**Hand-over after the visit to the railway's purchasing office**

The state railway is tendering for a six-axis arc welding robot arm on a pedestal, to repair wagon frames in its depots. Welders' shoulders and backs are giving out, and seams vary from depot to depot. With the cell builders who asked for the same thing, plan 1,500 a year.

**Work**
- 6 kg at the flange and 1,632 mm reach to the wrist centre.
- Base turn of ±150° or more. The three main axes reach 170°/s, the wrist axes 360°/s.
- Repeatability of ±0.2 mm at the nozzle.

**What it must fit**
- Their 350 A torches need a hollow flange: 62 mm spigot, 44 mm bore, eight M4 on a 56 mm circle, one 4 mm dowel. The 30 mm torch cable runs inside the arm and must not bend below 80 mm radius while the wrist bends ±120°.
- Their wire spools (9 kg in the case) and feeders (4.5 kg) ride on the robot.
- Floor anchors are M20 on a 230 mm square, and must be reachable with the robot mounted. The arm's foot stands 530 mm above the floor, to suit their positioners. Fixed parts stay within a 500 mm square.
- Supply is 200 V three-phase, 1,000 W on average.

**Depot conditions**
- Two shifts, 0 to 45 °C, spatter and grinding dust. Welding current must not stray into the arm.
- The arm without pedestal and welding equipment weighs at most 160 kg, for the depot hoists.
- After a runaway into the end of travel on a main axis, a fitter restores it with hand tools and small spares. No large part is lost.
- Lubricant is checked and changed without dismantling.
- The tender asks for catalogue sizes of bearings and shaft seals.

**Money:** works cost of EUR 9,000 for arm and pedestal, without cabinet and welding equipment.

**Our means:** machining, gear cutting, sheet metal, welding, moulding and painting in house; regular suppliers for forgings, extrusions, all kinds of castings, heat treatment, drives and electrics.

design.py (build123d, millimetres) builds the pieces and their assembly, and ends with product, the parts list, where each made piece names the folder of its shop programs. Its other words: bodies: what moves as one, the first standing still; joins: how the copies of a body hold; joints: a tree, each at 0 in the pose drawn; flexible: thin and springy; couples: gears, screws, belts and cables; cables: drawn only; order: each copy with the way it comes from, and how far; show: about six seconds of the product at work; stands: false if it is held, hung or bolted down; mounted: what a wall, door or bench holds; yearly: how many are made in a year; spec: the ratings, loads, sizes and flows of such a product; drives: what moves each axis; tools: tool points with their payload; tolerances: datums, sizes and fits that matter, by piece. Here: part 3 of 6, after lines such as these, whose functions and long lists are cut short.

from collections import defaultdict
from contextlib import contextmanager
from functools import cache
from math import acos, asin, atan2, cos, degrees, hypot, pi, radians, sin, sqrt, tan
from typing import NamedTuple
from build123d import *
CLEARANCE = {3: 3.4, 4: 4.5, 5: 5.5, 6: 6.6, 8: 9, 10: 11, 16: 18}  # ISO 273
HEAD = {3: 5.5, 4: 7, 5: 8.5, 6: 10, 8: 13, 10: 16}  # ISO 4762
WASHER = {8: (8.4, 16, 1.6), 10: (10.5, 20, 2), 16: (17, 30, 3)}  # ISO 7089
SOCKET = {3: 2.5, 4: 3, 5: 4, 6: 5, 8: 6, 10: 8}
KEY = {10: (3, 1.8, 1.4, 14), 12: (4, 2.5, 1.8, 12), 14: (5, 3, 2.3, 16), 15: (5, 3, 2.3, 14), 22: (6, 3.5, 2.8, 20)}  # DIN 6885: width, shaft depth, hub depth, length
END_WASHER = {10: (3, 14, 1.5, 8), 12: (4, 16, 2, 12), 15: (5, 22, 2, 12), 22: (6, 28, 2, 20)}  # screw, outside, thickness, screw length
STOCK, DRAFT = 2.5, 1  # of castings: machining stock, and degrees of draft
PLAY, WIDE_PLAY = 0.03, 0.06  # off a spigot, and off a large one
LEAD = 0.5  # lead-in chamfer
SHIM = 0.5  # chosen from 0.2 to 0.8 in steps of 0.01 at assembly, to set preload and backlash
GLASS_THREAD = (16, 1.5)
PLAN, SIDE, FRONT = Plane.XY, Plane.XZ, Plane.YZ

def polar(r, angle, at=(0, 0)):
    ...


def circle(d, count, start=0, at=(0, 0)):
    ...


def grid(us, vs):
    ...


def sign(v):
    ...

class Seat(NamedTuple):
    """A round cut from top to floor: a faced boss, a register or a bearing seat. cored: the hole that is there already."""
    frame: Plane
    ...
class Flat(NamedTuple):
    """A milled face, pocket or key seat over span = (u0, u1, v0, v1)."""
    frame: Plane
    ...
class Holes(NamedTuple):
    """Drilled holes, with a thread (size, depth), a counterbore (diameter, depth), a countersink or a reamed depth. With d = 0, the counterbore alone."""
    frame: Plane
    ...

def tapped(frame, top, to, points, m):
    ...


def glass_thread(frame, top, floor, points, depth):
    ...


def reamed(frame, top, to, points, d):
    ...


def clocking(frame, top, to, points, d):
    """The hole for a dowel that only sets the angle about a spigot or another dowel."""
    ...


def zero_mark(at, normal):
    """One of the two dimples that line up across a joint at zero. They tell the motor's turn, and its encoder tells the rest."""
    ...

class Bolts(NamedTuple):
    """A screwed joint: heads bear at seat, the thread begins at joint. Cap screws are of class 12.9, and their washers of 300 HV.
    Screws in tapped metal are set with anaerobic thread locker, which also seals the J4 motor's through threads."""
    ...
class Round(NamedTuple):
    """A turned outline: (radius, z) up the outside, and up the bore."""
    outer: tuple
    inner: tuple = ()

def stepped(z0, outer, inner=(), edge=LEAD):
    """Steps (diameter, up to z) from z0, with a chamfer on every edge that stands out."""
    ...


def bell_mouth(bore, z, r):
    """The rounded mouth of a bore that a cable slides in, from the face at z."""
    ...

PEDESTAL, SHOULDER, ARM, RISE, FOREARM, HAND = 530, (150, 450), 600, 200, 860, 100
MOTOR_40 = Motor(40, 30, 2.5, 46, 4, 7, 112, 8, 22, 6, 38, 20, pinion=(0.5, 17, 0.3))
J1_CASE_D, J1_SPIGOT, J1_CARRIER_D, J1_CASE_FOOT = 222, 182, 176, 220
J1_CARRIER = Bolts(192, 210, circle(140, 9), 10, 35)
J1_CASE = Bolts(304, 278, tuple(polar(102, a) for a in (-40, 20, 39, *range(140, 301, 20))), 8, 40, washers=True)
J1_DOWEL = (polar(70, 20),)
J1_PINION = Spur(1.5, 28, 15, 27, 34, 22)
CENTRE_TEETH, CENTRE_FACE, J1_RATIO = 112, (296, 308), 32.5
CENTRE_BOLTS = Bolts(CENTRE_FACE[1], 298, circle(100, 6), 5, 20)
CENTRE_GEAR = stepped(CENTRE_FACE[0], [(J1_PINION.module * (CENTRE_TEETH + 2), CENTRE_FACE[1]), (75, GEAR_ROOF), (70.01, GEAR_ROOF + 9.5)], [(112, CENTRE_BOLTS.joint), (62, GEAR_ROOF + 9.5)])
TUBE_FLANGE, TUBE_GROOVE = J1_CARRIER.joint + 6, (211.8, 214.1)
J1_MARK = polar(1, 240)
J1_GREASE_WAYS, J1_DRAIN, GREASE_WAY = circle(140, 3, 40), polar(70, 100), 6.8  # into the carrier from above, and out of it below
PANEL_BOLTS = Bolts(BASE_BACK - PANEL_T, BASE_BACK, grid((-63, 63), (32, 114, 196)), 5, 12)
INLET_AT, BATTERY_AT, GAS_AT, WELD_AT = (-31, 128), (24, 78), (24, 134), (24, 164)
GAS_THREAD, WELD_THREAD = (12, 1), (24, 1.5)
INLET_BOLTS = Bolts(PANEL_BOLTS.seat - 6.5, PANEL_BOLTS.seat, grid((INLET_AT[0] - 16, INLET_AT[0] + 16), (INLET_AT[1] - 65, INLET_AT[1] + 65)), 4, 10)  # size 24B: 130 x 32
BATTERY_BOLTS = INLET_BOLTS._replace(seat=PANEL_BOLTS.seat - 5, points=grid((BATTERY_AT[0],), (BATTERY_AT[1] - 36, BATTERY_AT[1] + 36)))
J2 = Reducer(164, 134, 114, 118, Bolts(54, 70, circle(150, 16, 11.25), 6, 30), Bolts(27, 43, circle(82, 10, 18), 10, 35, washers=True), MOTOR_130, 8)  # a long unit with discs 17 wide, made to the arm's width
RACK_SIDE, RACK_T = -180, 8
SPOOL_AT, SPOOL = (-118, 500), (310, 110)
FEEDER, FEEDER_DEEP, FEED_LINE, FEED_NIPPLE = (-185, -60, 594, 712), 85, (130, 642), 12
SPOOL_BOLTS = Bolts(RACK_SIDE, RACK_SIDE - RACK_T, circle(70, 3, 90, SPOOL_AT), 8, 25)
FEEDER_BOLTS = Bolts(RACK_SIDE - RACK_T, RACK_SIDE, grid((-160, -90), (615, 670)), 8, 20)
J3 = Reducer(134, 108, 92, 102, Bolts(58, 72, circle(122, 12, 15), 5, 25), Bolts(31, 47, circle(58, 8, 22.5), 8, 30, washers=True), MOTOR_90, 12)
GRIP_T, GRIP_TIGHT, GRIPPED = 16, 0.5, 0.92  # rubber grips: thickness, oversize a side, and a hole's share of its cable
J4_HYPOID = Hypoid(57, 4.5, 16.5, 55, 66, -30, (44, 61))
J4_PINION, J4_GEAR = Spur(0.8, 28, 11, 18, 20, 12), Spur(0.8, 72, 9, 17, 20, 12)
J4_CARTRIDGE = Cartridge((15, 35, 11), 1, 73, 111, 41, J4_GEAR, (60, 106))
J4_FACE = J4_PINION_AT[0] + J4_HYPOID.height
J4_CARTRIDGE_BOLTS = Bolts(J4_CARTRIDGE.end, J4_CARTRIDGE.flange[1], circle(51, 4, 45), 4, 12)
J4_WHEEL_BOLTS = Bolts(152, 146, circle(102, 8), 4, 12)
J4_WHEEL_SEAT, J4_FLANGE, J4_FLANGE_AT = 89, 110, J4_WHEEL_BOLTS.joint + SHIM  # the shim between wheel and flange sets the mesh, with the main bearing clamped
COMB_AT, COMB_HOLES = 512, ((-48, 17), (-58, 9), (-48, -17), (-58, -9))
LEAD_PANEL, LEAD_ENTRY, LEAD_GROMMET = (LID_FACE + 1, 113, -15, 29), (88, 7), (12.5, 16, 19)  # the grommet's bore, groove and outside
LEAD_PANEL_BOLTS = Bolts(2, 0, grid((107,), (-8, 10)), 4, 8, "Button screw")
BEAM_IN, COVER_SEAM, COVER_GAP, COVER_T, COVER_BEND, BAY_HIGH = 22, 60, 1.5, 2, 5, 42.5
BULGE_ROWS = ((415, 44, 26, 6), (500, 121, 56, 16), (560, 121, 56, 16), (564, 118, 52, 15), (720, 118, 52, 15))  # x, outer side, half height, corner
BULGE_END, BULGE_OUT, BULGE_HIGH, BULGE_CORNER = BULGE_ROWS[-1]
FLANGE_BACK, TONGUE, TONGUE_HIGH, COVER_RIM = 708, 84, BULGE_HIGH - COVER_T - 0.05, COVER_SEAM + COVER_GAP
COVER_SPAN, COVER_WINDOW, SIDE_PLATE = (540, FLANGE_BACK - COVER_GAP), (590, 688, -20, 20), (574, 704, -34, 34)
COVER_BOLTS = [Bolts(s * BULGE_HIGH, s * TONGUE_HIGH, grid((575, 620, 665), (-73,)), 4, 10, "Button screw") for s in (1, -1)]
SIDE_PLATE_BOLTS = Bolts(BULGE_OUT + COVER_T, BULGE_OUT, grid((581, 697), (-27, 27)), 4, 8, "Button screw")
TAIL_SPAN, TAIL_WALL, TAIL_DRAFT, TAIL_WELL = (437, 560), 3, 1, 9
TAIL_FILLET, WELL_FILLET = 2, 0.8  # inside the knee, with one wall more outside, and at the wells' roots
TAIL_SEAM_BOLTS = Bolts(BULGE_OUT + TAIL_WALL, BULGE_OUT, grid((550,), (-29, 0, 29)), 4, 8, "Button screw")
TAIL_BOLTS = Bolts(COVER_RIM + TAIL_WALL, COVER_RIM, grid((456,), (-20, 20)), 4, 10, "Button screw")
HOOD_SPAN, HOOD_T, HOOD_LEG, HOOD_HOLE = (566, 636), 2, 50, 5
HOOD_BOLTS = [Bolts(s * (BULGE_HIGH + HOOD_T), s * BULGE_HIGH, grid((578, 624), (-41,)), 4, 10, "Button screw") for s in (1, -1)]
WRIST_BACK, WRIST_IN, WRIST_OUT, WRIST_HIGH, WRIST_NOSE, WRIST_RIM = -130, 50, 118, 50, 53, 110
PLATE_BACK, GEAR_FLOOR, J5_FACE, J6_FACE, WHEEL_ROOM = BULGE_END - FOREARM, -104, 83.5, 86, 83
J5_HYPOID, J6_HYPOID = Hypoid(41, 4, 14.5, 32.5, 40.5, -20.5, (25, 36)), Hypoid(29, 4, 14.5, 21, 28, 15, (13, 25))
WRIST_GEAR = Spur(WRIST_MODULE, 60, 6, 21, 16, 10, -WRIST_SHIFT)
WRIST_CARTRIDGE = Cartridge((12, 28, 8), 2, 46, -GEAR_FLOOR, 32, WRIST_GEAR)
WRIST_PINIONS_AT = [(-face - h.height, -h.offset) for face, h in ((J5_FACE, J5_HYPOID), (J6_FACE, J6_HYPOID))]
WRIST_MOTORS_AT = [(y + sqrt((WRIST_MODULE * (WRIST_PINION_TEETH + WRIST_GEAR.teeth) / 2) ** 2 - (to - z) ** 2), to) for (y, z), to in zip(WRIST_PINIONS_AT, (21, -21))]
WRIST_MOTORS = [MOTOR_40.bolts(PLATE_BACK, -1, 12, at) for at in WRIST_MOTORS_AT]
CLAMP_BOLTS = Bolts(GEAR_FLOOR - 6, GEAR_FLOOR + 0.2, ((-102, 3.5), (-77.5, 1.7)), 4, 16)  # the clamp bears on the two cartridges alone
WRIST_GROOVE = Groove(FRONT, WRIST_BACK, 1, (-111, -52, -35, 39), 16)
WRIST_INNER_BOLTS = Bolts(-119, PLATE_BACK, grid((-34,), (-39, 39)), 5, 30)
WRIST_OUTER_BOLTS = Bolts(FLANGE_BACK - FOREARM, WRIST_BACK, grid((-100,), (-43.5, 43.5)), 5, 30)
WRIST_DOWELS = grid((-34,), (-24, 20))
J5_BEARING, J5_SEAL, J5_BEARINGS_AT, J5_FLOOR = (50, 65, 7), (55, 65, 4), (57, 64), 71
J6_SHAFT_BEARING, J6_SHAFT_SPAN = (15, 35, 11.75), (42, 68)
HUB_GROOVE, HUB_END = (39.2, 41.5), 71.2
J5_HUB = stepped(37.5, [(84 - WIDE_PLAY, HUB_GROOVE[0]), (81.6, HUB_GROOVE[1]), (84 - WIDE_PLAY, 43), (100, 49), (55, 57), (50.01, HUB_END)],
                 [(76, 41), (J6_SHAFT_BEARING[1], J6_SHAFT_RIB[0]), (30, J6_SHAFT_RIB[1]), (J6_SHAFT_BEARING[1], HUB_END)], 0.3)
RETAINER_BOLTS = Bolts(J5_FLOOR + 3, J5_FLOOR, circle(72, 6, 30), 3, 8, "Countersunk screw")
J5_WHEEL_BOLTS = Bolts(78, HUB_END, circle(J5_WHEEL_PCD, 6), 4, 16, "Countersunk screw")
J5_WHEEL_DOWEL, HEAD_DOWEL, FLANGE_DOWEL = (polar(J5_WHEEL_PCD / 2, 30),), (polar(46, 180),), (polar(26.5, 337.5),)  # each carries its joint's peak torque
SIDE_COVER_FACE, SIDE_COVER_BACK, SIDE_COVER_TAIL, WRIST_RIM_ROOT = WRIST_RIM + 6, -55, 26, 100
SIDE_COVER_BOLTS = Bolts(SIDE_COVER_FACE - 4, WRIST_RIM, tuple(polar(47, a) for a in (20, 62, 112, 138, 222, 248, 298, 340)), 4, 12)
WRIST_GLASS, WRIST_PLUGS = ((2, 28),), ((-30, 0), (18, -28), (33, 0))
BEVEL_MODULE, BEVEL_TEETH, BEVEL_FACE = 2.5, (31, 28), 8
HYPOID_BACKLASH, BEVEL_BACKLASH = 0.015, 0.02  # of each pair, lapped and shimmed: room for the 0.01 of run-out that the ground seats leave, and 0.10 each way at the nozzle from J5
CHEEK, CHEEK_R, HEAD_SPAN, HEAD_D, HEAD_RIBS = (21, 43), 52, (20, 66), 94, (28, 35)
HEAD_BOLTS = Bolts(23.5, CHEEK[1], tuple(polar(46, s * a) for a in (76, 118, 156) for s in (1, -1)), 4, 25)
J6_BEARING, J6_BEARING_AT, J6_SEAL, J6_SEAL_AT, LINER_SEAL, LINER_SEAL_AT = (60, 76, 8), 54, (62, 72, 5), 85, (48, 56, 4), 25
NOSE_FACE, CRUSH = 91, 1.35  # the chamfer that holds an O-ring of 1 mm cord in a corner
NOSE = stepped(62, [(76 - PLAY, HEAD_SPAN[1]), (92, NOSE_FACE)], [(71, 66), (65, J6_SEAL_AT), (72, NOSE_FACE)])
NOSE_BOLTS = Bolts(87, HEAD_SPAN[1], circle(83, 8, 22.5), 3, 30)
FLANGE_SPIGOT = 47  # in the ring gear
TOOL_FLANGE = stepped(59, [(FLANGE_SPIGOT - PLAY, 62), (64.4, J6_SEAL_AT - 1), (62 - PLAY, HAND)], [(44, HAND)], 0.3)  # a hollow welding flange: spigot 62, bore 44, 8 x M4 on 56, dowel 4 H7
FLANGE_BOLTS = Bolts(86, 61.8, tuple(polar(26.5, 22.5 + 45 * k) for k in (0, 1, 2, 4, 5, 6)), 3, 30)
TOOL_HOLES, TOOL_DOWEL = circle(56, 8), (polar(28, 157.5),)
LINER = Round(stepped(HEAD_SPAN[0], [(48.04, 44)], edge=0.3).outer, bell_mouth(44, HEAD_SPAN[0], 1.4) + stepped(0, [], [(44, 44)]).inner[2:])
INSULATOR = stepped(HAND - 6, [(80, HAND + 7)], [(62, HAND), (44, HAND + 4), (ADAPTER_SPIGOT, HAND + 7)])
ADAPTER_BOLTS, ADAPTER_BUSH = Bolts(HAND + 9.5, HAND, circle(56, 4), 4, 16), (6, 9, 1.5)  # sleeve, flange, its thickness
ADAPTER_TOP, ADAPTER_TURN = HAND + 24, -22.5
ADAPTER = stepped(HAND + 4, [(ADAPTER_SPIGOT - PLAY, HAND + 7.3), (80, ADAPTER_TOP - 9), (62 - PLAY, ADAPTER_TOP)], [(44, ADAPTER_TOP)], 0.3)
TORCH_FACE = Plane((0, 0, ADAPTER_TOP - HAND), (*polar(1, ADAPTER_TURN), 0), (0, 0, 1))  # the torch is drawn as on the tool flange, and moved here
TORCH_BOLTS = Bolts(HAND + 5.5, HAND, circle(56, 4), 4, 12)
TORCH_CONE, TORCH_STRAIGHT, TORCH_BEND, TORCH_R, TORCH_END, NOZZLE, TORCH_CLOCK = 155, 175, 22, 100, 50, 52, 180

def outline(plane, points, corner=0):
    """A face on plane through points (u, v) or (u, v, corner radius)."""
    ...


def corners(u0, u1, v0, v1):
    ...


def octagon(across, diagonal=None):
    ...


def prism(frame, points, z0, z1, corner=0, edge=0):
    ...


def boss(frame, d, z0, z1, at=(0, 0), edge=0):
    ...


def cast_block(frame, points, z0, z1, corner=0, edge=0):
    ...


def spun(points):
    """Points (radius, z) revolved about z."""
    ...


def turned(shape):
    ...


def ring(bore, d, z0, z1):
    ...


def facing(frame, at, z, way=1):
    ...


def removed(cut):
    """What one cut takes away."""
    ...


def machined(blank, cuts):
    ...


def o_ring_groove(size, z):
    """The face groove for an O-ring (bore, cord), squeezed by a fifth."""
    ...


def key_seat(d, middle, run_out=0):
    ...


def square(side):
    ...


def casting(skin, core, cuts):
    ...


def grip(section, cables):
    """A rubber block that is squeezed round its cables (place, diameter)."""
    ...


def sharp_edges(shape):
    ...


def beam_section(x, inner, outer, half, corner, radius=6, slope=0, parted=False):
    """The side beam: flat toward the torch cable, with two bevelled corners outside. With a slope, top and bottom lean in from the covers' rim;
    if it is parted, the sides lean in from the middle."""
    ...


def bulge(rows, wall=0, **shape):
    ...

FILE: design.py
MOTOR_COVER_CUTS = {name: bolts.tapped(SIDE, through=BULGE_OUT - COVER_T) for name, bolts in (("side plate threads", SIDE_PLATE_BOLTS), ("tail cover threads", TAIL_SEAM_BOLTS))}


def make_motor_cover():
    rows = [(x, *BULGE_ROWS[-1][1:]) for x in (500, 750)]
    with BuildPart() as cover:
        add(bulge(rows))
        add(bulge(rows, COVER_T), mode=Mode.SUBTRACT)
        add(prism(SIDE, corners(*COVER_SPAN, -60, 60), COVER_RIM, 130), mode=Mode.INTERSECT)
        add(prism(SIDE, corners(*COVER_WINDOW), 100, 130, 6), mode=Mode.SUBTRACT)
        with Locations(*COVER_BOLTS[0].points):
            Cylinder(HOOD_HOLE / 2, 200, mode=Mode.SUBTRACT)
    return machined(cover.part, MOTOR_COVER_CUTS)


def make_side_plate():
    return machined(prism(SIDE, corners(*SIDE_PLATE), BULGE_OUT, SIDE_PLATE_BOLTS.seat, 4), {"screw holes": SIDE_PLATE_BOLTS.clear(SIDE)})


def tail_room():
    """From the rim outward, and forward to the drafted seam."""
    (back, front), far = TAIL_SPAN, 70
    return prism(PLAN, ((back, -COVER_RIM), (front, -COVER_RIM), (front - far * tan(radians(2)), -COVER_RIM - far), (back + far * tan(radians(2)), -COVER_RIM - far)), -70, 70)


def tail_wells(wall):
    """The cones that the rear screws stand in."""
    r, floor = TAIL_WELL / 2 + 0.6 * wall, TAIL_BOLTS.seat - wall
    return [facing(SIDE, at, floor) * spun(((0, 0), (r, 0), (r + 30 * tan(radians(TAIL_DRAFT)), 30), (0, 30))) for at in TAIL_BOLTS.points]


def tail_form(wall):
    with BuildPart() as form:
        add(bulge(BULGE_ROWS[:3], wall, slope=TAIL_DRAFT))
        knee = BULGE_ROWS[1][0]
        fillet(form.edges().filter_by_position(Axis.X, knee - TAIL_WALL, knee + TAIL_WALL), TAIL_FILLET + TAIL_WALL - wall)
        add(tail_room(), mode=Mode.INTERSECT)
    return form.part


def tail_hollow():
    with BuildPart() as hollow:
        add(tail_form(TAIL_WALL))
        add(tail_wells(TAIL_WALL), mode=Mode.SUBTRACT)
        roots = [edge for edge in sharp_edges(hollow.part) if edge.center().Y < -TAIL_BOLTS.seat and edge.center().X < TAIL_BOLTS.points[0][0] + TAIL_WELL]
        fillet(roots, WELL_FILLET)
    return hollow.part


def make_tail_cover():
    with BuildPart() as cover:
        add(tail_form(0))
        add([tail_hollow(), *tail_wells(0)], mode=Mode.SUBTRACT)
    return machined(cover.part, {name: bolts.clear(SIDE)._replace(d=HOOD_HOLE) for name, bolts in (("rear holes", TAIL_BOLTS), ("seam holes", TAIL_SEAM_BOLTS))})


def make_lead_comb():
    return grip(outline(PLAN, corners(-72, -38, -BAY_HIGH - GRIP_TIGHT, BAY_HIGH + GRIP_TIGHT), 3), [(at, 5) for at in COMB_HOLES])


def make_cable_hood():
    with BuildPart() as hood:
        with BuildSketch(FRONT.offset(HOOD_SPAN[0])):
            with Locations((-100, 0)):
                SlotCenterToCenter(200, 2 * (BULGE_HIGH + HOOD_T))
                SlotCenterToCenter(200, 2 * BULGE_HIGH, mode=Mode.SUBTRACT)
            with Locations((100 - HOOD_LEG, 0)):
                Rectangle(200, 200, mode=Mode.INTERSECT)
        extrude(amount=HOOD_SPAN[1] - HOOD_SPAN[0])
        with Locations(*HOOD_BOLTS[0].points):
            Cylinder(HOOD_HOLE / 2, 200, mode=Mode.SUBTRACT)
    return hood.part


# ================================================================ wrist
def wrist_outline(back, side0, side1, tail=0):
    """The wrist from the side: a round nose between flat top and bottom."""
    with BuildPart() as part:
        with BuildSketch(SIDE.offset(side0)):
            with BuildLine():
                x, h = sqrt(WRIST_NOSE ** 2 - WRIST_HIGH ** 2), WRIST_HIGH
                ThreePointArc((x, -h), (WRIST_NOSE, 0), (x, h))
                rear = [(back + tail, h), (back, h - tail), (back, tail - h), (back + tail, -h)] if tail else [(back, h), (back, -h)]
                Polyline((x, h), *rear, (x, -h))
            fillet([v for v in make_face().vertices() if tail or v.X > 0], 20)
        extrude(amount=side1 - side0)
    return part.part


@cache
def wrist_housing_skin():
    back = WRIST_BACK - STOCK
    with BuildPart() as skin:
        extrude(beam_section(back, BEAM_IN, WRIST_OUT, WRIST_HIGH, 14, parted=True), 200, dir=(1, 0, 0))
        plan = ((back - 1, -10), (WRIST_INNER_BOLTS.seat, -10), (WRIST_INNER_BOLTS.seat, STOCK - WRIST_IN, 4), (60, STOCK - WRIST_IN),
                (60, -WRIST_RIM - STOCK), (SIDE_COVER_BACK - 2, -WRIST_RIM - STOCK), (SIDE_COVER_BACK - 14, -WRIST_OUT - 1), (back - 1, -WRIST_OUT - 1))
        add(prism(PLAN, plan, -60, 60), mode=Mode.INTERSECT)
        add(wrist_outline(back - 1, 0, 130), mode=Mode.INTERSECT)
        add(wrist_outline(SIDE_COVER_BACK, WRIST_RIM_ROOT, WRIST_RIM + STOCK, SIDE_COVER_TAIL))  # the rim follows the cover, round its O-ring and screws
        add(prism(PLAN, ((-121, -26), (-113, -26), (-108, -49), (-121, -49)), -14, 12))  # rib between the screws
    return skin.part


@cache
def wrist_housing_core():
    with BuildPart() as core:
        add(SIDE * turned(stepped(30, [(56, J5_FLOOR + STOCK), (WHEEL_ROOM - 2 * STOCK, 120)], edge=2)))
        add(prism(FRONT, corners(-106, -58, -31, 35), WRIST_BACK - 20, GEAR_FLOOR - STOCK, 12, 3))
    return core.part


WRIST_HOUSING_CUTS = {
    "cover face": Flat(SIDE, WRIST_RIM + STOCK, WRIST_RIM, (SIDE_COVER_BACK - 1, 66, -64, 64)),
    "O-ring seat": Seat(SIDE, WRIST_RIM, WRIST_RIM - 1.2, 87, cored=WHEEL_ROOM - 2 * STOCK),
    "wheel room": Seat(SIDE, WRIST_RIM - 1.2, J5_FLOOR, WHEEL_ROOM, cored=56),
    "bearing seat": Seat(SIDE, J5_FLOOR, J5_BEARINGS_AT[0] - SHIM, J5_BEARING[1], cored=56, lead=LEAD),
    "hub bore": Seat(SIDE, J5_BEARINGS_AT[0] - SHIM, WRIST_IN + 3, 61, cored=56),
    "retainer threads": RETAINER_BOLTS.tapped(SIDE),
    "cover threads": SIDE_COVER_BOLTS.tapped(SIDE),
    "inner face": Flat(SIDE, WRIST_IN - STOCK, WRIST_IN, (-107, 66, -64, 64)),
    "seal seat": Seat(SIDE, WRIST_IN, WRIST_IN + J5_SEAL[2], J5_SEAL[1], cored=56, lead=LEAD),
    "rear face": Flat(FRONT, WRIST_BACK - STOCK, WRIST_BACK, (-126, -10, -62, 62)),
    "gear room": Flat(FRONT, WRIST_BACK, CLAMP_BOLTS.joint, (-109, -54, -33, 37), 14),
    "O-ring groove": WRIST_GROOVE,
    **{f"{name} cartridge bore": Seat(FRONT, CLAMP_BOLTS.joint, 0.5 - WRIST_CARTRIDGE.start, WRIST_CARTRIDGE.d, at, lead=0.3) for name, at in zip(("J5", "J6"), WRIST_PINIONS_AT)},
    "pinion ways": Holes(FRONT, 0.5 - WRIST_CARTRIDGE.start, -22, tuple(WRIST_PINIONS_AT), WRIST_GEAR.hub + 1.5),
    "clamp threads": CLAMP_BOLTS.tapped(FRONT),
    "inner screw holes": Holes(FRONT, WRIST_BACK, WRIST_INNER_BOLTS.seat + 1, WRIST_INNER_BOLTS.points, CLEARANCE[5]),
    "outer threads": WRIST_OUTER_BOLTS.tapped(FRONT),
    "J5 zero mark": zero_mark((0, -WRIST_IN - 4, WRIST_HIGH), (0, 0, 1)),
    "dowel holes": reamed(FRONT, WRIST_BACK, WRIST_BACK + 7.5, WRIST_DOWELS, 5),
}


def make_wrist_housing():
    return casting(wrist_housing_skin(), wrist_housing_core(), WRIST_HOUSING_CUTS)

WRIST_MOTOR_PLATE_CUTS = {
    **{f"motor register {k}": Seat(FRONT, PLATE_BACK, PLATE_BACK + MOTOR_40.pilot + 1, MOTOR_40.spigot, at, lead=0.3) for k, at in enumerate(WRIST_MOTORS_AT, 1)},
    "pinion holes": Holes(FRONT, PLATE_BACK + MOTOR_40.pilot + 1, WRIST_BACK + 0.5, tuple(WRIST_MOTORS_AT), 20),
    **{f"motor threads {k}": b.tapped(FRONT) for k, b in enumerate(WRIST_MOTORS, 1)},
    "screw holes": Holes(FRONT, PLATE_BACK, WRIST_BACK + 0.5, WRIST_INNER_BOLTS.points + WRIST_OUTER_BOLTS.points, CLEARANCE[5]),
    "dowel hole": reamed(FRONT, PLATE_BACK, WRIST_BACK + 0.5, WRIST_DOWELS[1:], 5),
    "second dowel hole": Holes(FRONT, PLATE_BACK, WRIST_BACK + 0.5, WRIST_DOWELS[:1], 5.1),
}


def wrist_motor_plate_blank():
    with BuildPart() as plate:
        extrude(beam_section(PLATE_BACK, BEAM_IN, WRIST_OUT, WRIST_HIGH, 14), WRIST_BACK - PLATE_BACK, dir=(1, 0, 0))
    return plate.part


def make_wrist_motor_plate():
    return machined(wrist_motor_plate_blank(), WRIST_MOTOR_PLATE_CUTS)


WRIST_COVER_CUTS = {
    "screw holes": SIDE_COVER_BOLTS.clear(SIDE, top=SIDE_COVER_FACE),
    "sight glass thread": glass_thread(SIDE, SIDE_COVER_FACE, WRIST_RIM - 6.5, WRIST_GLASS, 9.3),
    "plug threads": tapped(SIDE, SIDE_COVER_FACE, WRIST_RIM - 2.7, WRIST_PLUGS, 8),
}


def wrist_cover_blank():
    return wrist_outline(SIDE_COVER_BACK, WRIST_RIM, SIDE_COVER_FACE, SIDE_COVER_TAIL)


def make_wrist_cover():
    return machined(wrist_cover_blank(), WRIST_COVER_CUTS)


def make_cartridge_clamp():
    with BuildPart() as clamp:
        with BuildSketch():
            add(outline(PLAN, corners(-108, -71, -30, 35), 14))
            with Locations(*WRIST_PINIONS_AT):
                Circle(10, mode=Mode.SUBTRACT)
            with Locations(*CLAMP_BOLTS.points):
                Circle(CLEARANCE[4] / 2, mode=Mode.SUBTRACT)
        extrude(amount=GEAR_FLOOR - CLAMP_BOLTS.seat)
    return clamp.part


J5_RETAINER_CUTS = {"screw holes": RETAINER_BOLTS.clear()}
J5_HUB_CUTS = {"head threads": HEAD_BOLTS.tapped(through=49), "wheel threads": J5_WHEEL_BOLTS.tapped(),
               "head dowel hole": reamed(PLAN, CHEEK[1], 49.5, HEAD_DOWEL, 4), "wheel dowel hole": reamed(PLAN, HUB_END, HUB_END - 6.5, J5_WHEEL_DOWEL, 4)}


def j5_retainer_blank():
    return ring(61, WHEEL_ROOM - 1, J5_FLOOR, RETAINER_BOLTS.seat)


def make_j5_retainer():
    return machined(j5_retainer_blank(), J5_RETAINER_CUTS)


def make_j5_hub():
    return machined(turned(J5_HUB), J5_HUB_CUTS)


@cache
def wrist_head_skin():
    """Parted through both axes."""
    with BuildPart() as skin:
        for frame, d, plan in ((SIDE, 2 * CHEEK_R, (-60, 60, -CHEEK[1] - STOCK, -CHEEK[0])), (FRONT, HEAD_D, (HEAD_SPAN[0], HEAD_SPAN[1] + STOCK, -60, 60))):
            with BuildPart() as drum:
                add(prism(PLAN, corners(*plan), -60, 60))
                draft(drum.faces().filter_by(PLAN, reverse=True), PLAN, DRAFT)
                add(boss(frame, d, 0, 80), mode=Mode.INTERSECT)
                fillet(sharp_edges(drum.part), 2)
        add(cast_block(PLAN, ((-20, -24), (-20, -20), (21, 8), (30, 8), (30, -24)), *HEAD_RIBS))  # a rib on each side of the torch cable
        split(bisect_by=PLAN)
        mirror(about=PLAN)
    return skin.part


@cache
def wrist_head_core():
    with BuildPart() as core:
        add(SIDE * spun(((0, 30), (29, 30), (32, 26.5), (40.4, 26.5), (40.4, 60), (0, 60))))
        add(FRONT * turned(stepped(0, [(45, 32), (67, 85)], edge=2)))
    return core.part


WRIST_HEAD_CUTS = {
    "hub face": Seat(SIDE, CHEEK[1] + 5, CHEEK[1], 2 * CHEEK_R + 2, cored=82),
    "hub register": Seat(SIDE, CHEEK[1], 30, 84, cored=82, lead=LEAD),
    "nose face": Seat(FRONT, HEAD_SPAN[1] + STOCK, HEAD_SPAN[1], HEAD_D + 6, cored=67),
    "bearing seat": Seat(FRONT, HEAD_SPAN[1], J6_BEARING_AT - SHIM, J6_BEARING[1], cored=67, lead=CRUSH),
    "gear room": Seat(FRONT, J6_BEARING_AT - SHIM, 29.5, 72, cored=45),
    "nose threads": NOSE_BOLTS.tapped(FRONT),
    "seal seat": Seat(FRONT, 29.5, LINER_SEAL_AT, LINER_SEAL[1], cored=45, lead=LEAD),
    "liner bore": Seat(FRONT, LINER_SEAL_AT, HEAD_SPAN[0] - 1, 50, cored=45),
    "screw holes": HEAD_BOLTS.from_joint(SIDE),
    "dowel hole": reamed(SIDE, CHEEK[1], CHEEK[1] - 7, HEAD_DOWEL, 4),
    "screw seats": HEAD_BOLTS.spot_faces(CHEEK[0], 8, SIDE),
    "J5 zero mark": zero_mark((0, 4 - CHEEK[1], CHEEK_R), (0, 0, 1)),
}


def make_wrist_head():
    return casting(wrist_head_skin(), wrist_head_core(), WRIST_HEAD_CUTS)


J6_NOSE_CUTS = {"screw holes": NOSE_BOLTS.clear(top=NOSE_FACE), "J6 zero mark": zero_mark((0, 46, NOSE_FACE - 3), (0, 1, 0))}
TOOL_FLANGE_CUTS = {
    "screw holes": FLANGE_BOLTS.clear(top=HAND),
    "tool threads": tapped(PLAN, HAND, HAND - 8, TOOL_HOLES, 4),
    "dowel hole": reamed(PLAN, HAND, HAND - 6, TOOL_DOWEL, 4),
    "gear dowel hole": reamed(PLAN, 62, 67.5, FLANGE_DOWEL, 3),
}
INSULATOR_CUTS = {"screw holes": ADAPTER_BOLTS.clear(start=HAND + 4), "dowel hole": reamed(PLAN, HAND + 4, HAND - 0.5, TOOL_DOWEL, 4), "J6 zero mark": zero_mark((0, 40, HAND - 2), (0, 1, 0))}
ADAPTER_CUTS = {
    "screw holes": Holes(PLAN, ADAPTER_TOP, HAND + 3, ADAPTER_BOLTS.points, ADAPTER_BUSH[0] + 0.2, counterbore=(ADAPTER_BUSH[1] + 0.5, ADAPTER_TOP - ADAPTER_BOLTS.seat + ADAPTER_BUSH[2])),
    "dowel hole": reamed(PLAN, HAND + 4, HAND + 11, TOOL_DOWEL, 4),
    "torch threads": tapped(TORCH_FACE, HAND, HAND - 8, TOOL_HOLES, 4),
    "torch dowel hole": reamed(TORCH_FACE, HAND, HAND - 6, TOOL_DOWEL, 4),
}


def make_j6_nose():
    return machined(turned(NOSE), J6_NOSE_CUTS)


def make_tool_flange():
    return machined(turned(TOOL_FLANGE), TOOL_FLANGE_CUTS)


def make_wrist_liner():
    return machined(turned(LINER), {})


def make_insulator():
    return machined(turned(INSULATOR), INSULATOR_CUTS)


def make_torch_adapter():
    return machined(turned(ADAPTER), ADAPTER_CUTS)


# ================================================================ gears
def gap_side(module, teeth, backlash, root, tip):
    """Radius and half angle of an involute tooth gap at root, pitch circle and tip."""
    r, pressure = module * teeth / 2, radians(20)
    involute = lambda a: tan(a) - a
    return [(q, (pi * module / 2 + backlash) / (2 * r) - involute(pressure) + involute(acos(min(1, r * cos(pressure) / q)))) for q in (r - root * module, r, r + tip * module)]


def tooth_gaps(module, teeth, z0, z1, shift=0):
    """All that the hob takes away; a tooth stands on +x."""
    side, edges = gap_side(module, teeth, (0.06 - 2 * shift * tan(radians(20))) * module, 1.25 - shift, 1.05 + shift), []
    for k in range(teeth):
        falls, rises = ([polar(q, 360 * (k + 0.5) / teeth + s * degrees(a)) for q, a in side] for s in (-1, 1))
        following = polar(side[2][0], 360 * (k + 1.5) / teeth - degrees(side[2][1]))
        edges += [Edge.make_three_point_arc(*falls[::-1]), Edge.make_line(falls[0], rises[0]), Edge.make_three_point_arc(*rises), Edge.make_line(rises[2], following)]
    return Solid.extrude(Pos(0, 0, z0) * Face(Wire.make_circle(side[2][0] + 2), [Wire(edges)]), (0, 0, z1 - z0))


def keyway(bore, z0, z1):
    w, _, deep, _ = KEY[bore]
    return prism(PLAN, corners(0, bore / 2 + deep, -w / 2, w / 2), z0, z1)


def spur_gear(gear):
    with BuildPart() as part:
        add(turned(gear.blank))
        add([tooth_gaps(gear.module, gear.teeth, gear.length - gear.face, gear.length, gear.shift), keyway(gear.bore, 0, gear.length)], mode=Mode.SUBTRACT)
    return part.part


def make_j1_pinion():
    return spur_gear(J1_PINION)


def make_j4_pinion():
    return spur_gear(J4_PINION)


def make_j4_gear():
    return spur_gear(J4_GEAR)


def make_wrist_gear():
    return spur_gear(WRIST_GEAR)


CENTRE_GEAR_CUTS = {"screw holes": CENTRE_BOLTS.clear()}


def make_centre_gear():
    with BuildPart() as gear:
        add(machined(turned(CENTRE_GEAR), CENTRE_GEAR_CUTS))
        add(tooth_gaps(J1_PINION.module, CENTRE_TEETH, *CENTRE_FACE), mode=Mode.SUBTRACT)
    return gear.part


CREST, FLANK, PINION_CLEARANCE, WHEEL_CLEARANCE = 1.1, 25, 0.25, 0.35  # the thread's crest width and flank angle, and the room at both roots
NECK, NECK_RADIUS, RUN_OUT = 6.5, 2.5, 0.7  # the relief behind the thread, and how far a gap runs past the wheel's rims
J6_WHEEL_BORE = J6_SHAFT_BEARING[0]
J4_WHEEL = stepped(J4_FACE - J4_WHEEL_BOLTS.joint, [(2 * J4_HYPOID.outer, 0)], [(J4_WHEEL_SEAT, -4.6), (2 * J4_HYPOID.inner, 0)], 0.3)
J5_WHEEL = stepped(-15, [(J6_SHAFT_BEARING[1] - PLAY, J5_FLOOR + SHIM - J5_FACE), (54, -9), (2 * J5_HYPOID.outer, 0)], [(26, -5.5), (2 * J5_HYPOID.inner, 0)], 0.3)
J6_WHEEL = stepped(-17.5, [(25, -7), (2 * J6_HYPOID.outer, 0)], [(J6_WHEEL_BORE, -3.2), (2 * J6_HYPOID.inner, 0)], 0.3)
J4_HYPOID_WHEEL_CUTS = {"threads": tapped(PLAN, J4_WHEEL.outer[0][1], -3.1, J4_WHEEL_BOLTS.points, 4)}
J5_HYPOID_WHEEL_CUTS = {"screw holes": J5_WHEEL_BOLTS.clear(PLAN.offset(-J5_FACE)), "dowel hole": reamed(PLAN.offset(-J5_FACE), J5_WHEEL_BOLTS.seat, J5_FLOOR, J5_WHEEL_DOWEL, 4)}


def hypoid_flank(pair, r, z, side):
    """The wheel's flank at radius r and height z: the furthest that the thread reaches there while both turn at their ratio.
    The turning thread moves like a rack, which rolls on a circle of teeth x pitch."""
    rolling, below = pair.teeth * pair.pitch / (2 * pi), pair.height - z

    def reach(aside):
        across = abs(pair.offset) + aside
        ahead = sqrt(r * r - across * across)
        half = (CREST + HYPOID_BACKLASH) / 2 + (pair.d / 2 - hypot(aside, below)) * tan(radians(FLANK))
        return side * (atan2(across, ahead) + (ahead - pair.lead * atan2(aside, below) / (2 * pi)) / rolling) + half / rolling
    return Vector(*polar(r, sign(pair.offset) * side * degrees(max(reach(k / 20) for k in range(-60, 61)))), z)


def hypoid_radii(pair, count=7):
    return [pair.inner - RUN_OUT + (pair.outer - pair.inner + 2 * RUN_OUT) * k / (count - 1) for k in range(count)]


def hypoid_wheel(pair, blank):
    def section(z):
        a, b = (Edge.make_spline([hypoid_flank(pair, r, z, side) for r in radii], parameters=radii) for side in (1, -1))
        return Wire([a, Edge.make_line(a @ 1, b @ 1), b, Edge.make_line(b @ 0, a @ 0)])
    radii, floor = hypoid_radii(pair), -pair.mesh - WHEEL_CLEARANCE
    gap = Solid.make_loft([section(floor + (0.1 - floor) * k / 3) for k in range(4)])
    with BuildPart() as wheel:
        add(blank)
        with PolarLocations(0, pair.teeth):
            add(gap, mode=Mode.SUBTRACT)
    return wheel.part


def make_j4_hypoid_wheel():
    return hypoid_wheel(J4_HYPOID, machined(turned(J4_WHEEL), J4_HYPOID_WHEEL_CUTS))


def make_j5_hypoid_wheel():
    return hypoid_wheel(J5_HYPOID, machined(turned(J5_WHEEL), J5_HYPOID_WHEEL_CUTS))


def make_j6_hypoid_wheel():
    return hypoid_wheel(J6_HYPOID, turned(J6_WHEEL) - keyway(J6_WHEEL_BORE, -18, 0))


def pinion_blank(pair, cartridge):
    journal, gear = cartridge.bearing[0], cartridge.gear
    return stepped(pair.tooth[0], [(pair.d, cartridge.start - 2.5), (gear.hub, cartridge.start), (journal + 0.01, cartridge.end), (gear.bore - 0.02, cartridge.end + gear.length - 0.5)], edge=0.3)


def shaft_end_cuts(d, start, end):
    m, _, washer, length = END_WASHER[d]
    return {"key seat": key_seat(d, (start + end) / 2), "end thread": Bolts(end + 0.5 + washer, end, ((0, 0),), m, length).tapped()}


def pinion_cuts(cartridge):
    return shaft_end_cuts(cartridge.gear.bore, cartridge.end, cartridge.end + cartridge.gear.length - 0.5)


def thread_root(pair):
    """Radius and width of the floor between two threads."""
    deep = pair.mesh + PINION_CLEARANCE
    return pair.d / 2 - deep, pair.pitch - CREST - 2 * deep * tan(radians(FLANK))


def hypoid_pinion(pair, cartridge):
    (root, width), (tip, end), r = thread_root(pair), pair.tooth, pair.d / 2 + 0.2
    high = width / 2 + (r - root) * tan(radians(FLANK))
    gap = Face(Wire.make_polygon([(root, 0, -width / 2), (r, 0, -high), (r, 0, high), (root, 0, width / 2)]))
    turn = Solid.sweep(gap, Wire([Edge.make_helix(pair.lead, pair.lead, r, lefthand=pair.offset < 0)]), is_frenet=True)
    neck = outline(SIDE, ((r + 1, end), (root - 0.1, end, NECK_RADIUS), (root - 0.1, end + NECK, NECK_RADIUS), (r + 1, end + NECK)))
    blank, past = Rot(0, 0, 70) * (turned(pinion_blank(pair, cartridge)) - Solid.revolve(neck, 360, Axis.Z)), PLAN.offset(end + NECK / 2)
    with BuildPart() as pinion:
        add(blank.split(past, Keep.BOTTOM))
        for k in range(int(tip // pair.pitch) - pair.starts, int(end // pair.pitch) + 2):
            add(Pos(0, 0, k * pair.pitch) * turn, mode=Mode.SUBTRACT)
        add(machined(blank.split(past, Keep.TOP), pinion_cuts(cartridge)))
    return pinion.part


def make_j4_hypoid_pinion():
    return hypoid_pinion(J4_HYPOID, J4_CARTRIDGE)


def make_j5_hypoid_pinion():
    return hypoid_pinion(J5_HYPOID, WRIST_CARTRIDGE)


def make_j6_hypoid_pinion():
    return hypoid_pinion(J6_HYPOID, WRIST_CARTRIDGE)


def cartridge_blank(c):
    seat, width = c.bearing[1], c.rows * c.bearing[2]
    outside = [(c.d - PLAY / 2, c.flange[1]), (c.flange[0], c.end)] if c.flange else [(c.d - PLAY / 2, c.end)]
    return stepped(c.start - 0.5, outside, [(seat, c.start + width), (seat - 4, c.end - SHIM - width), (seat, c.end)], 0.4)


J4_CARTRIDGE_CUTS = {"screw holes": J4_CARTRIDGE_BOLTS.clear()}


def make_j4_cartridge():
    return machined(turned(cartridge_blank(J4_CARTRIDGE)), J4_CARTRIDGE_CUTS)


def make_wrist_cartridge():
    return machined(turned(cartridge_blank(WRIST_CARTRIDGE)), {})


CONE_LENGTH = BEVEL_MODULE * hypot(*BEVEL_TEETH) / 2
TOE, BEVEL_GAP_SPAN = 1 - BEVEL_FACE / CONE_LENGTH, (0.78, 1.03)


def on_cone(teeth, share, above, aside=0):
    """A point of a bevel gear whose apex is the origin: share of the cone's length, height above the pitch cone, and sideways."""
    cone = atan2(teeth, sum(BEVEL_TEETH) - teeth)
    return Vector(CONE_LENGTH * sin(cone) + above * cos(cone), aside, CONE_LENGTH * cos(cone) - above * sin(cone)) * share


def bevel_flank(teeth, share, side):
    """One flank of the gap on +x, from root to tip: a spherical involute."""
    cone = atan2(teeth, sum(BEVEL_TEETH) - teeth)
    base = asin(sin(cone) * cos(radians(20)))
    involute = lambda a: acos(cos(a) / cos(base)) / sin(base) - acos(tan(base) / tan(a))
    half_gap = (pi * BEVEL_MODULE + BEVEL_BACKLASH) / (2 * BEVEL_MODULE * teeth) - involute(cone)
    slopes = [cone + above * BEVEL_MODULE / CONE_LENGTH for above in (-1, -0.85, -0.6, -0.2, 0.4, 1.15)]
    return Edge.make_spline([Vector(*polar(sin(a), side * degrees(half_gap + involute(a))), cos(a)) * (share * CONE_LENGTH) for a in slopes])


def bevel_root(teeth, share):
    return Edge.make_three_point_arc(bevel_flank(teeth, share, -1) @ 0, on_cone(teeth, share, -1.28 * BEVEL_MODULE), bevel_flank(teeth, share, 1) @ 0)


def bevel_blank(teeth, most, behind, bore=(), end=0.3):
    toe, tip, back = (on_cone(teeth, share, above * BEVEL_MODULE) for share, above in ((TOE, 0.9), (1, 0.9), (1, -1.6)))
    crown = [a + (tip - a) * ((d / 2 - a.X) / (tip.X - a.X)) for a, d in ((toe, most), (back, most), (back, behind[0][0]))]
    cone = tuple((round(p.X, 2), round(p.Z, 2)) for p in (toe, *crown))
    r, z = behind[-1][0] / 2, behind[-1][1]
    return Round(cone + stepped(cone[-1][1], behind, edge=0.3).outer[2:-2] + ((r, z - end), (r - end, z)), stepped(cone[0][1], [], bore, 0.3).inner)


BEVEL_SHOULDER, BEVEL_END = J6_SHAFT_SPAN[0] - SHIM, (J6_SHAFT_SPAN[1], 82.3)
WHEEL_KEY_AT = BEVEL_END[0] + SHIM + KEY[J6_WHEEL_BORE][3] / 2
BEVEL_SHAFT = bevel_blank(BEVEL_TEETH[0], 80, [(72, 40), (21, BEVEL_SHOULDER), (J6_WHEEL_BORE + 0.015, BEVEL_END[1])])  # the bearings and the keyed J6 wheel are pressed on
BEVEL_RING = bevel_blank(BEVEL_TEETH[1], 71, [(64, J6_BEARING_AT), (60.01, FLANGE_BOLTS.joint)], [(54, 35), (48, 44), (44, 58.5), (FLANGE_SPIGOT, FLANGE_BOLTS.joint)], CRUSH - 0.2)
BEVEL_SHAFT_CUTS = {"dish": Seat(PLAN, BEVEL_SHAFT.outer[0][1], 32.5, 63), **shaft_end_cuts(J6_WHEEL_BORE, *BEVEL_END),
                    "key seat": key_seat(J6_WHEEL_BORE, WHEEL_KEY_AT, run_out=3)}
BEVEL_RING_CUTS = {"threads": FLANGE_BOLTS.tapped(), "dowel hole": reamed(PLAN, FLANGE_BOLTS.joint, 56.5, FLANGE_DOWEL, 3)}
BEVEL_RING_START = 180 / BEVEL_TEETH[1]


def bevel_gear(teeth, blank, start=0):
    def section(share):
        a, b = (bevel_flank(teeth, share, side) for side in (1, -1))
        return Wire([a, Edge.make_line(a @ 1, b @ 1), b, bevel_root(teeth, share)])
    with BuildPart() as gear:
        add(blank)
        with PolarLocations(0, teeth, start):
            add(Solid.make_loft([section(share) for share in BEVEL_GAP_SPAN], ruled=True), mode=Mode.SUBTRACT)
    return gear.part


def make_bevel_gear_shaft():
    return bevel_gear(BEVEL_TEETH[0], machined(turned(BEVEL_SHAFT), BEVEL_SHAFT_CUTS))


def make_bevel_ring_gear():
    return bevel_gear(BEVEL_TEETH[1], machined(turned(BEVEL_RING), BEVEL_RING_CUTS), BEVEL_RING_START)


# ================================================================ bought parts
def hexagon(across, z0, z1):
    return prism(PLAN, circle(across / cos(pi / 6), 6), z0, z1)


def screw(kind, m, length):
    r, c = m / 2, min(0.12 * m, 0.6)
    shank = [(0, -length), (r - c, -length), (r, c - length)]
    if kind == "Hex bolt":
        return spun(shank + [(r, 0), (0, 0)]) + hexagon(1.5 * m, 0, 10)
    if kind == "Countersunk screw":
        return spun(shank + [(r, -0.62 * m), (1.12 * m, 0), (0, 0)]) - hexagon(SOCKET[m] - 0.5, -0.44 * m, 1)
    if kind == "Button screw":
        return spun(shank + [(r, 0), (0.95 * m, 0), (0.95 * m, 0.08 * m), (0.86 * m, 0.22 * m), (0.39 * m, 0.55 * m), (0, 0.55 * m)]) - hexagon(SOCKET[m] - 0.5, 0.22 * m, m)
    return spun(shank + [(r, 0), (HEAD[m] / 2, 0), (HEAD[m] / 2, 0.9 * m), (0.45 * HEAD[m], m), (0, m)]) - hexagon(SOCKET[m], 0.45 * m, m + 1)


def nut(m, across, high):
    return hexagon(across, 0, high) - boss(PLAN, m, 0, high)


def washer(m):
    bore, outside, thick = WASHER[m]
    return ring(bore, outside, 0, thick)


def dowel(d, length):
    return turned(stepped(0, [(d, length)]))


def key(d, square_end=False):
    w, _, _, length = KEY[d]
    u, v, r = w / 2 - 0.01, length / 2 - 0.1, 0.48 * w
    return prism(FRONT, ((-u, -v, r), (u, -v, r), (u, v), (-u, v)), 0, w, 0 if square_end else r)


def end_washer(d):
    m, outside, thick, _ = END_WASHER[d]
    return ring(m + 0.3, outside, 0, thick)


def raceway(size, play):
    bore, outside, width = size
    r, dip = bore / 2 + 0.16 * (outside - bore) + play, 0.03 * (outside - bore)
    return [(r, 0.25 * width), (r - dip, 0.4 * width), (r - dip, 0.6 * width), (r, 0.75 * width)]


def inner_ring(size):
    race, width = raceway(size, 0), size[2]
    return spun([(race[0][0], 0), *race, (race[0][0], width), *stepped(0, [], [(size[0], width)], 0.3).inner[::-1]])


def outer_ring(size):
    """With the row of balls or rollers."""
    race, (bore, outside, width) = raceway(size, 0.02), size
    lip = outside / 2 - 0.16 * (outside - bore)
    return spun([*stepped(0, [(outside, width)], edge=0.3).outer, (lip, width), (lip, 0.85 * width), *race[::-1], (lip, 0.15 * width), (lip, 0)])


def lip_seal(size):
    shaft, outside, w = size[0] / 2, size[1] / 2, size[2]
    return spun([(shaft + 0.8, 0), (outside, 0), (outside, w), (outside - 1.2, w), (outside - 1.2, 1.2), (shaft + 1.8, 1.2), (shaft + 1.4, 0.85 * w), (shaft + 0.4, 0.85 * w), (shaft - 0.15, 0.65 * w)])


def o_ring(bore, cord):
    return Solid.make_torus((bore + cord) / 2, cord / 2)


def laid_o_ring(groove):
    """An O-ring as it lies in a groove that isn't round."""
    path = outline(groove.frame.offset((groove.top + groove.floor) / 2), corners(*groove.span), groove.corner).outer_wire()
    return Solid.sweep(Face(Wire.make_circle(groove.cord / 2, Plane(path @ 0, z_dir=path % 0))), path)


def shim(bore, outside):
    return ring(bore + 0.1, outside - 0.1, 0, SHIM)


MOTOR_O_RING = {130: (115, 2.5), 90: (83, 2), 60: (53, 1.5), 40: (32, 1.5)}
DRAIN_O_RING = (10, 2)
CASE_O_RING, J1_CASE_O_RING, J1_CARRIER_O_RING, J4_O_RING = {J2.flange: (137, 2), J3.flange: (111, 1.5)}, (186, 2.5), (158, 2.5), (132.5, 2)
CARRIER_O_RING, TUBE_O_RING, HUB_O_RING, COVER_O_RING, NOSE_O_RING, FLANGE_O_RING = {J2.flange: (100, 2), J3.flange: (78, 2)}, (71.5, 1.5), (81.5, 1.5), (84, 1.5), (76, 1), (58, 1)
SOCKET_THREAD = {"Power plug": (28, 1.5, 12), "Elbow plug": (23, 1, 10), "Brake plug": (16, 1, 7), "Motor plug": (12, 1, 6), "Encoder plug": (12, 1, 6)}  # diameter, pitch, length
ANGLED, ANGLED_OUTLET, STRAIGHT_OUTLET = ("Power plug", "Elbow plug", "Brake plug"), (46, 52), 20  # the angled plugs' sizes are the M28's, in step with the thread
SOCKET_BASE = 3  # the square flange under an angled plug


def plug_size(plug, size):
    return round(size * SOCKET_THREAD[plug][0] / 28)


def outlet(plug):
    aside, high = (plug_size(plug, size) for size in ANGLED_OUTLET)
    return Pos(aside, 0, high) * Rot(0, 90, 0) if plug in ANGLED else Pos(0, 0, STRAIGHT_OUTLET)


def sockets(m):
    """Plug and place of each of a motor's sockets, and the part that carries it."""
    if m.side == 40:
        return {lead: (plug, Pos(x, 0, -m.length - m.cap_length) * Rot(180, 0, 0), "encoder") for lead, plug, x in (("power", "Motor plug", 9), ("encoder", "Encoder plug", -9))}
    brake = {"brake": ("Brake plug", Pos(m.side / 2 + SOCKET_BASE, 0, -34) * Rot(0, 90, 0), "frame")} if m.side == 130 else {}
    return {"power": ({130: "Power plug", 90: "Elbow plug", 60: "Motor plug"}[m.side], Pos(m.side / 2 + SOCKET_BASE * (m.side > 60), 0, m.side / 5 - m.length) * Rot(0, 90, 180), "frame"),
            "encoder": ("Encoder plug", Pos(m.cap / 2, 0, -m.length - 0.6 * m.cap_length) * Rot(0, 90, 180), "encoder")} | brake


def sockets_on(m, part):
    return [(plug, place) for plug, place, carrier in sockets(m).values() if carrier == part]


def stub(plug, place):
    d, _, length = SOCKET_THREAD[plug]
    return place * boss(PLAN, d, -1, length)


def key_middle(m):
    return (m.shoulder + m.reach) / 2


@cache
def motor_parts(m):
    diagonal, journal, back = m.pcd - HEAD[m.m] - 1.5, m.seal[0], -m.length
    room, race = round(0.86 * min(diagonal, m.side)), round(0.4 * journal)
    gap, stack, brake = round(0.55 * room), (0.62 * back, -m.flange - 6), (0.86 * back, 0.68 * back)
    end, board = back - m.cap_length, back - 0.65 * m.cap_length
    with BuildPart() as frame:
        add([prism(PLAN, square(m.side), -m.flange, 0, 0.11 * m.side), prism(PLAN, octagon(m.side, diagonal), back, -m.flange), turned(stepped(0, [(m.spigot - PLAY, m.pilot)], edge=0.3))])
        add([turned(stepped(back, [(2 * journal, back + race), (journal + 2, 0.9 * back), (room, -m.flange), (2 * journal, race - m.flange),
                                   (journal + 0.4, m.pilot - m.seal[2]), (m.seal[1], m.pilot)], edge=0)),
             o_ring_groove(MOTOR_O_RING[m.side], 0), *removed(m.bolts(0, -1, 0).clear())], mode=Mode.SUBTRACT)
        seam = back + 0.045 * m.length  # of the end shield
        add(prism(PLAN, square(m.side), seam, seam + 0.6) - prism(PLAN, octagon(m.side - 1, diagonal - 1), seam, seam + 0.6), mode=Mode.SUBTRACT)
        for plug, place in sockets_on(m, "frame"):
            add(stub(plug, place))
            if plug in ANGLED:
                add(place * prism(PLAN, square(SOCKET_THREAD[plug][0] + 7), -SOCKET_BASE - 1, 0, 3))
    with BuildPart() as cap:
        add(prism(PLAN, octagon(m.cap), end, back, 3, 1))
        if m.side == 130:
            a, b = m.cap / 2 + 7, 29  # a cross-shaped foot
            add([prism(PLAN, corners(-u, u, -v, v), back - 8, back, 5) for u, v in ((a, b), (b, a))])
        if m.side == 90:
            add(prism(PLAN, corners(-24, -8, -30, 30), end - 1.5, end, 5))
        add(boss(PLAN, m.cap - 6, end + 2.5, back), mode=Mode.SUBTRACT)
        add([stub(*socket) for socket in sockets_on(m, "encoder")])
    steps = [(0.6 * m.cap, board + 4.5), (6, back), (journal - 0.04, stack[0]), (gap - 1, stack[1]), (journal - 0.04, m.shoulder)]
    if m.pinion:
        module, teeth, shift = m.pinion
        rotor = turned(stepped(board + 3, steps + [(module * (teeth + 2 + 2 * shift), m.reach)], edge=0.3)) - tooth_gaps(module, teeth, m.reach - 9, m.reach, shift)
        cuts = {}
    else:
        rotor = turned(stepped(board + 3, steps + [(m.shaft - 0.02, m.reach)], edge=0.3))
        cuts = shaft_end_cuts(m.shaft, m.shoulder, m.reach) if m.shaft in END_WASHER else {"key seat": key_seat(m.shaft, key_middle(m))}
    return {"frame": frame.part, "stator": ring(gap, room, *stack), "brake": ring(journal + 1, room, *brake), "bearing": ring(journal, 2 * journal, 0, race), "shaft seal": lip_seal(m.seal),
            "encoder": cap.part, "encoder board": boss(PLAN, m.cap - 6, board, board + 1.6), "rotor": machined(rotor, cuts)}


def cycloid_disc(d, bore, z0, z1, throw):
    return boss(PLAN, d, z0, z1, (throw, 0)) - boss(PLAN, bore, z0, z1)


def reducer_core(z0, z1, carrier, waist, room):
    """The main bearings and the two discs between them."""
    middle = (z0 + z1) / 2
    return {"main bearing": ring(carrier + 0.04, room, 0, 9), "disc": cycloid_disc(room - 4, waist + 0.02, z0 + 10, middle - 0.2, 1.2)}


@cache
def j1_reducer_parts():
    low, high, top = J1_CARRIER.joint, J1_CASE.joint, J1_CASE.joint + 6
    case = stepped(J1_CASE_FOOT, [(J1_CASE_D - 1, high - 13), (J1_CASE_D, high), (J1_SPIGOT - WIDE_PLAY, top)], [(J1_CARRIER_D + 0.2, 228), (190, 274), (J1_CARRIER_D + 0.2, top)])
    carrier = stepped(low, [(J1_CARRIER_D - WIDE_PLAY, 237), (120, 265), (J1_CARRIER_D - WIDE_PLAY, top - 2)], [(74, TUBE_FLANGE), (61, 262), (76, top - 2)])
    sleeve = stepped(262.1, [(75.9, top + 2), (112 - PLAY, CENTRE_BOLTS.joint)], [(62, CENTRE_BOLTS.joint)])
    return {"case": machined(turned(case) - o_ring_groove(J1_CASE_O_RING, high),
                             {"threads": J1_CASE.tapped(), "J1 zero mark": zero_mark(Vector(*J1_MARK) * (J1_CASE_D - 1) / 2 + (0, 0, J1_CASE_FOOT + 4), J1_MARK)}),
            "carrier": machined(turned(carrier) - o_ring_groove(J1_CARRIER_O_RING, low) - Pos(*J1_DRAIN) * o_ring_groove(DRAIN_O_RING, low),
                                {"threads": J1_CARRIER.tapped(), "dowel hole": reamed(PLAN, low, low + 9, J1_DOWEL, 6),
                                 "grease ways": Holes(PLAN, top, 264, J1_GREASE_WAYS, 2 * GREASE_WAY), "drain": Holes(PLAN, low, 238, (J1_DRAIN,), GREASE_WAY)}),
            "input gear": machined(turned(sleeve), {"threads": CENTRE_BOLTS.tapped(through=top + 2)}), **reducer_core(228, 274, J1_CARRIER_D - PLAY, 120, 190)}


def reducer_span(unit):
    return unit.case_bolts.seat + 6, unit.end - 3


@cache
def reducer_parts(unit):
    (z0, z1), face, m = reducer_span(unit), unit.carrier_bolts.joint, unit.motor
    room, hub, start, tip = unit.spigot - 7, m.shaft + 14, unit.motor_face + m.shoulder + 0.5, unit.motor_face + m.reach + 1
    case = stepped(unit.case_bolts.seat, [(unit.flange, unit.case_bolts.joint), (unit.spigot - WIDE_PLAY, unit.end)], [(unit.carrier + 0.2, z0), (room, z1), (unit.carrier + 0.2, unit.end - 1.5), (m.shaft + 2, unit.end)])
    carrier = stepped(face, [(unit.carrier - PLAY, z0 + 9), (0.7 * unit.carrier, z1 - 9), (unit.carrier - PLAY, unit.end - 2)], [(hub + 0.1, tip + 5.1), (m.shaft + 0.1, unit.end - 2)])
    gear = turned(stepped(start, [(hub, tip + 5), (m.shaft, unit.end)])) - boss(PLAN, m.shaft, start, tip) - keyway(m.shaft, start, tip)
    return {"case": machined(turned(case) - o_ring_groove(CASE_O_RING[unit.flange], unit.case_bolts.joint), {"holes": unit.case_bolts.clear()}),
            "carrier": machined(turned(carrier) - o_ring_groove(CARRIER_O_RING[unit.flange], face), {"threads": unit.carrier_bolts.tapped(), "dowel hole": clocking(PLAN, face, face + 9, unit.dowel, 6)}),
            "input gear": gear, **reducer_core(z0, z1, unit.carrier, 0.7 * unit.carrier, room)}


def angled_plug(name):
    def barrel(*steps):
        return turned(stepped(0, [(plug_size(name, d), plug_size(name, end)) for d, end in steps], edge=1))
    (d, _, length), (aside, high) = SOCKET_THREAD[name], ANGLED_OUTLET
    with BuildPart() as plug:
        add(barrel((35, 16), (31, 19), (35, 33), (30, 40), (28, 66)))
        add(Pos(0, 0, plug_size(name, high)) * Rot(0, 90, 0) * barrel((22, 20), (29, 33), (18, aside)))
        add(boss(PLAN, d, 0, length + 1), mode=Mode.SUBTRACT)
    return plug.part


def m12_plug():
    return turned(stepped(0, [(16, 10), (13, 16), (10, STRAIGHT_OUTLET)])) - boss(PLAN, 12, 0, 7)


def inlet_connector():
    """A 24B heavy-duty bulkhead housing with its insert and two latches."""
    (y, z), face = INLET_AT, PANEL_BOLTS.seat
    with BuildPart() as inlet:
        add([prism(FRONT, corners(y - 21.5, y + 21.5, z - 70, z + 70), INLET_BOLTS.seat, face, 4), prism(FRONT, corners(y - 21.5, y + 21.5, z - 59, z + 59), face - 32, face, 4),
             prism(FRONT, corners(y - 17, y + 17, z - 54, z + 54), face, face + 14, 3)])
        add(prism(FRONT, corners(y - 17, y + 17, z - 54, z + 54), face - 33, face - 20, 2), mode=Mode.SUBTRACT)
        for s in (1, -1):
            latch = [(face - u, z + s * v) for u, v in ((12, 29), (24, 29), (26, 45), (40, 41), (38, 59), (20, 75), (12, 63))]
            add([prism(SIDE, latch, side, side + 2, 3) for side in (-y - 23.5, -y + 21.5)])
        add(removed(INLET_BOLTS.clear(FRONT)), mode=Mode.SUBTRACT)
    return inlet.part

CELL, CELLS_AT, CELL_FLOOR = (26.2, 50), grid((BATTERY_AT[0] - 13.8, BATTERY_AT[0] + 13.8), (BATTERY_AT[1] - 13.8, BATTERY_AT[1] + 13.8)), BATTERY_BOLTS.seat + 50


def battery_case():
    y, z = BATTERY_AT
    with BuildPart() as case:
        add([prism(FRONT, corners(y - 31, y + 31, z - 42, z + 42), BATTERY_BOLTS.seat, PANEL_BOLTS.seat, 12), prism(FRONT, corners(y - 29, y + 29, z - 29, z + 29), PANEL_BOLTS.seat, CELL_FLOOR + 3, 12)])
        add([boss(FRONT, CELL[0] + 0.5, BATTERY_BOLTS.seat, CELL_FLOOR, at) for at in CELLS_AT] + removed(BATTERY_BOLTS.clear(FRONT)) + removed(CAP_BOLT.tapped(FRONT)), mode=Mode.SUBTRACT)
    return case.part


CAP_BOLT = Bolts(BATTERY_BOLTS.seat - 5, BATTERY_BOLTS.seat, (BATTERY_AT,), 4, 16)


def battery_cap():
    y, z = BATTERY_AT
    return machined(prism(FRONT, corners(y - 30, y + 30, z - 30, z + 30), CAP_BOLT.seat, CAP_BOLT.joint, 12, 1), {"hole": CAP_BOLT.clear(FRONT)})


def gas_union():
    return turned(stepped(-16, [(GAS_THREAD[0], 16)], [(6, 16)])) + (hexagon(17, 0, 6) - boss(PLAN, 8, 0, 6))


def sight_glass():
    return turned(stepped(-7, [(GLASS_THREAD[0], 0), (22, 3)])) - hexagon(12, 1.5, 4)


def port_plug():
    return turned(stepped(-8, [(8, 0), (13, 3)])) - hexagon(5, -1, 4)


def welding_socket():
    return turned(stepped(-26, [(20, -14), (WELD_THREAD[0], 0), (32, 14)])) - boss(PLAN, 13, -8, 14)


def earth_lug():
    with BuildPart() as part:
        add([boss(PLAN, 12, 0, 1), prism(PLAN, corners(-2.5, 2.5, 0, 12), 0, 1), prism(PLAN, corners(-2.5, 2.5, 11, 20), 0, 5)])
        add(boss(PLAN, 6.4, 0, 1), mode=Mode.SUBTRACT)
    return part.part


def lead_grommet():
    (bore, groove, d), t = LEAD_GROMMET, LEAD_PANEL_BOLTS.seat
    return turned(stepped(-2, [(d, 0), (groove, t), (d, t + 2)], [(bore, t + 2)]))


def cable_bush(size, rim):
    (bore, d, length), (flange, thick) = size, rim
    shape = stepped(-thick, [(flange, 0), (d + 0.06, length)], [(bore, length)])
    return turned(shape._replace(inner=bell_mouth(bore, -thick, thick) + shape.inner[2:]))


def spool_case():
    r, near, far = SPOOL[0] / 2, SPOOL_BOLTS.joint, SPOOL_BOLTS.joint - SPOOL[1]
    middle = (near - 8 + far) / 2
    with BuildPart() as case:
        rim = ((0, near), (48, near), (52, near - 8), (r - 5, near - 10, 12), (r - 3, middle + 4), (r, middle + 4), (r, middle - 4), (r - 3, middle - 4), (r - 5, far + 2, 12), (52, far), (0, far))
        add(Pos(*SPOOL_AT) * Solid.revolve(outline(SIDE, rim), 360, Axis.Z))
    return machined(case.part, {"threads": SPOOL_BOLTS.tapped()})


def wire_feeder():
    x0, x1, z0, z1 = FEEDER
    with BuildPart() as feeder:
        add(prism(PLAN, ((x0, z0), (x1, z0), (x1, z1 - 35), (x1 - 55, z1), (x0, z1)), RACK_SIDE, RACK_SIDE + FEEDER_DEEP, 8, 4))
        add([boss(PLAN, 36, RACK_SIDE + 20, RACK_SIDE + FEEDER_DEEP + 4, (x0 + 62, z), 2) for z in (z0 + 28, z0 + 68)])  # drive rolls' covers
        add(boss(FRONT, 16, x0 - FEED_NIPPLE, x1 + FEED_NIPPLE, (FEED_LINE[1], -FEED_LINE[0])))  # wire inlet and outlet
        add(boss(Plane((x1 - 30, z1 - 26, -FEED_LINE[0]), z_dir=(-1, 1, 0)), 14, 0, 70, edge=2))  # the rolls' pressure screw
    return machined(feeder.part, {"threads": FEEDER_BOLTS.tapped()})


NECK_END = Pos(TORCH_R, 0, TORCH_STRAIGHT) * Rot(0, TORCH_BEND, 0) * Pos(-TORCH_R, 0, 0)


def torch_body():
    """Its skirt goes over the 62 spigot."""
    body = spun(((0, HAND), (31, HAND), (31, HAND - 5), (40, HAND - 5), (40, HAND + 20), (36, HAND + 28), (14, TORCH_CONE - 6), (12, TORCH_CONE), (0, TORCH_CONE)))
    return machined(body, {"holes": TORCH_BOLTS.clear(top=TORCH_CONE), "dowel hole": reamed(PLAN, HAND, HAND + 7.5, TOOL_DOWEL, 4)})
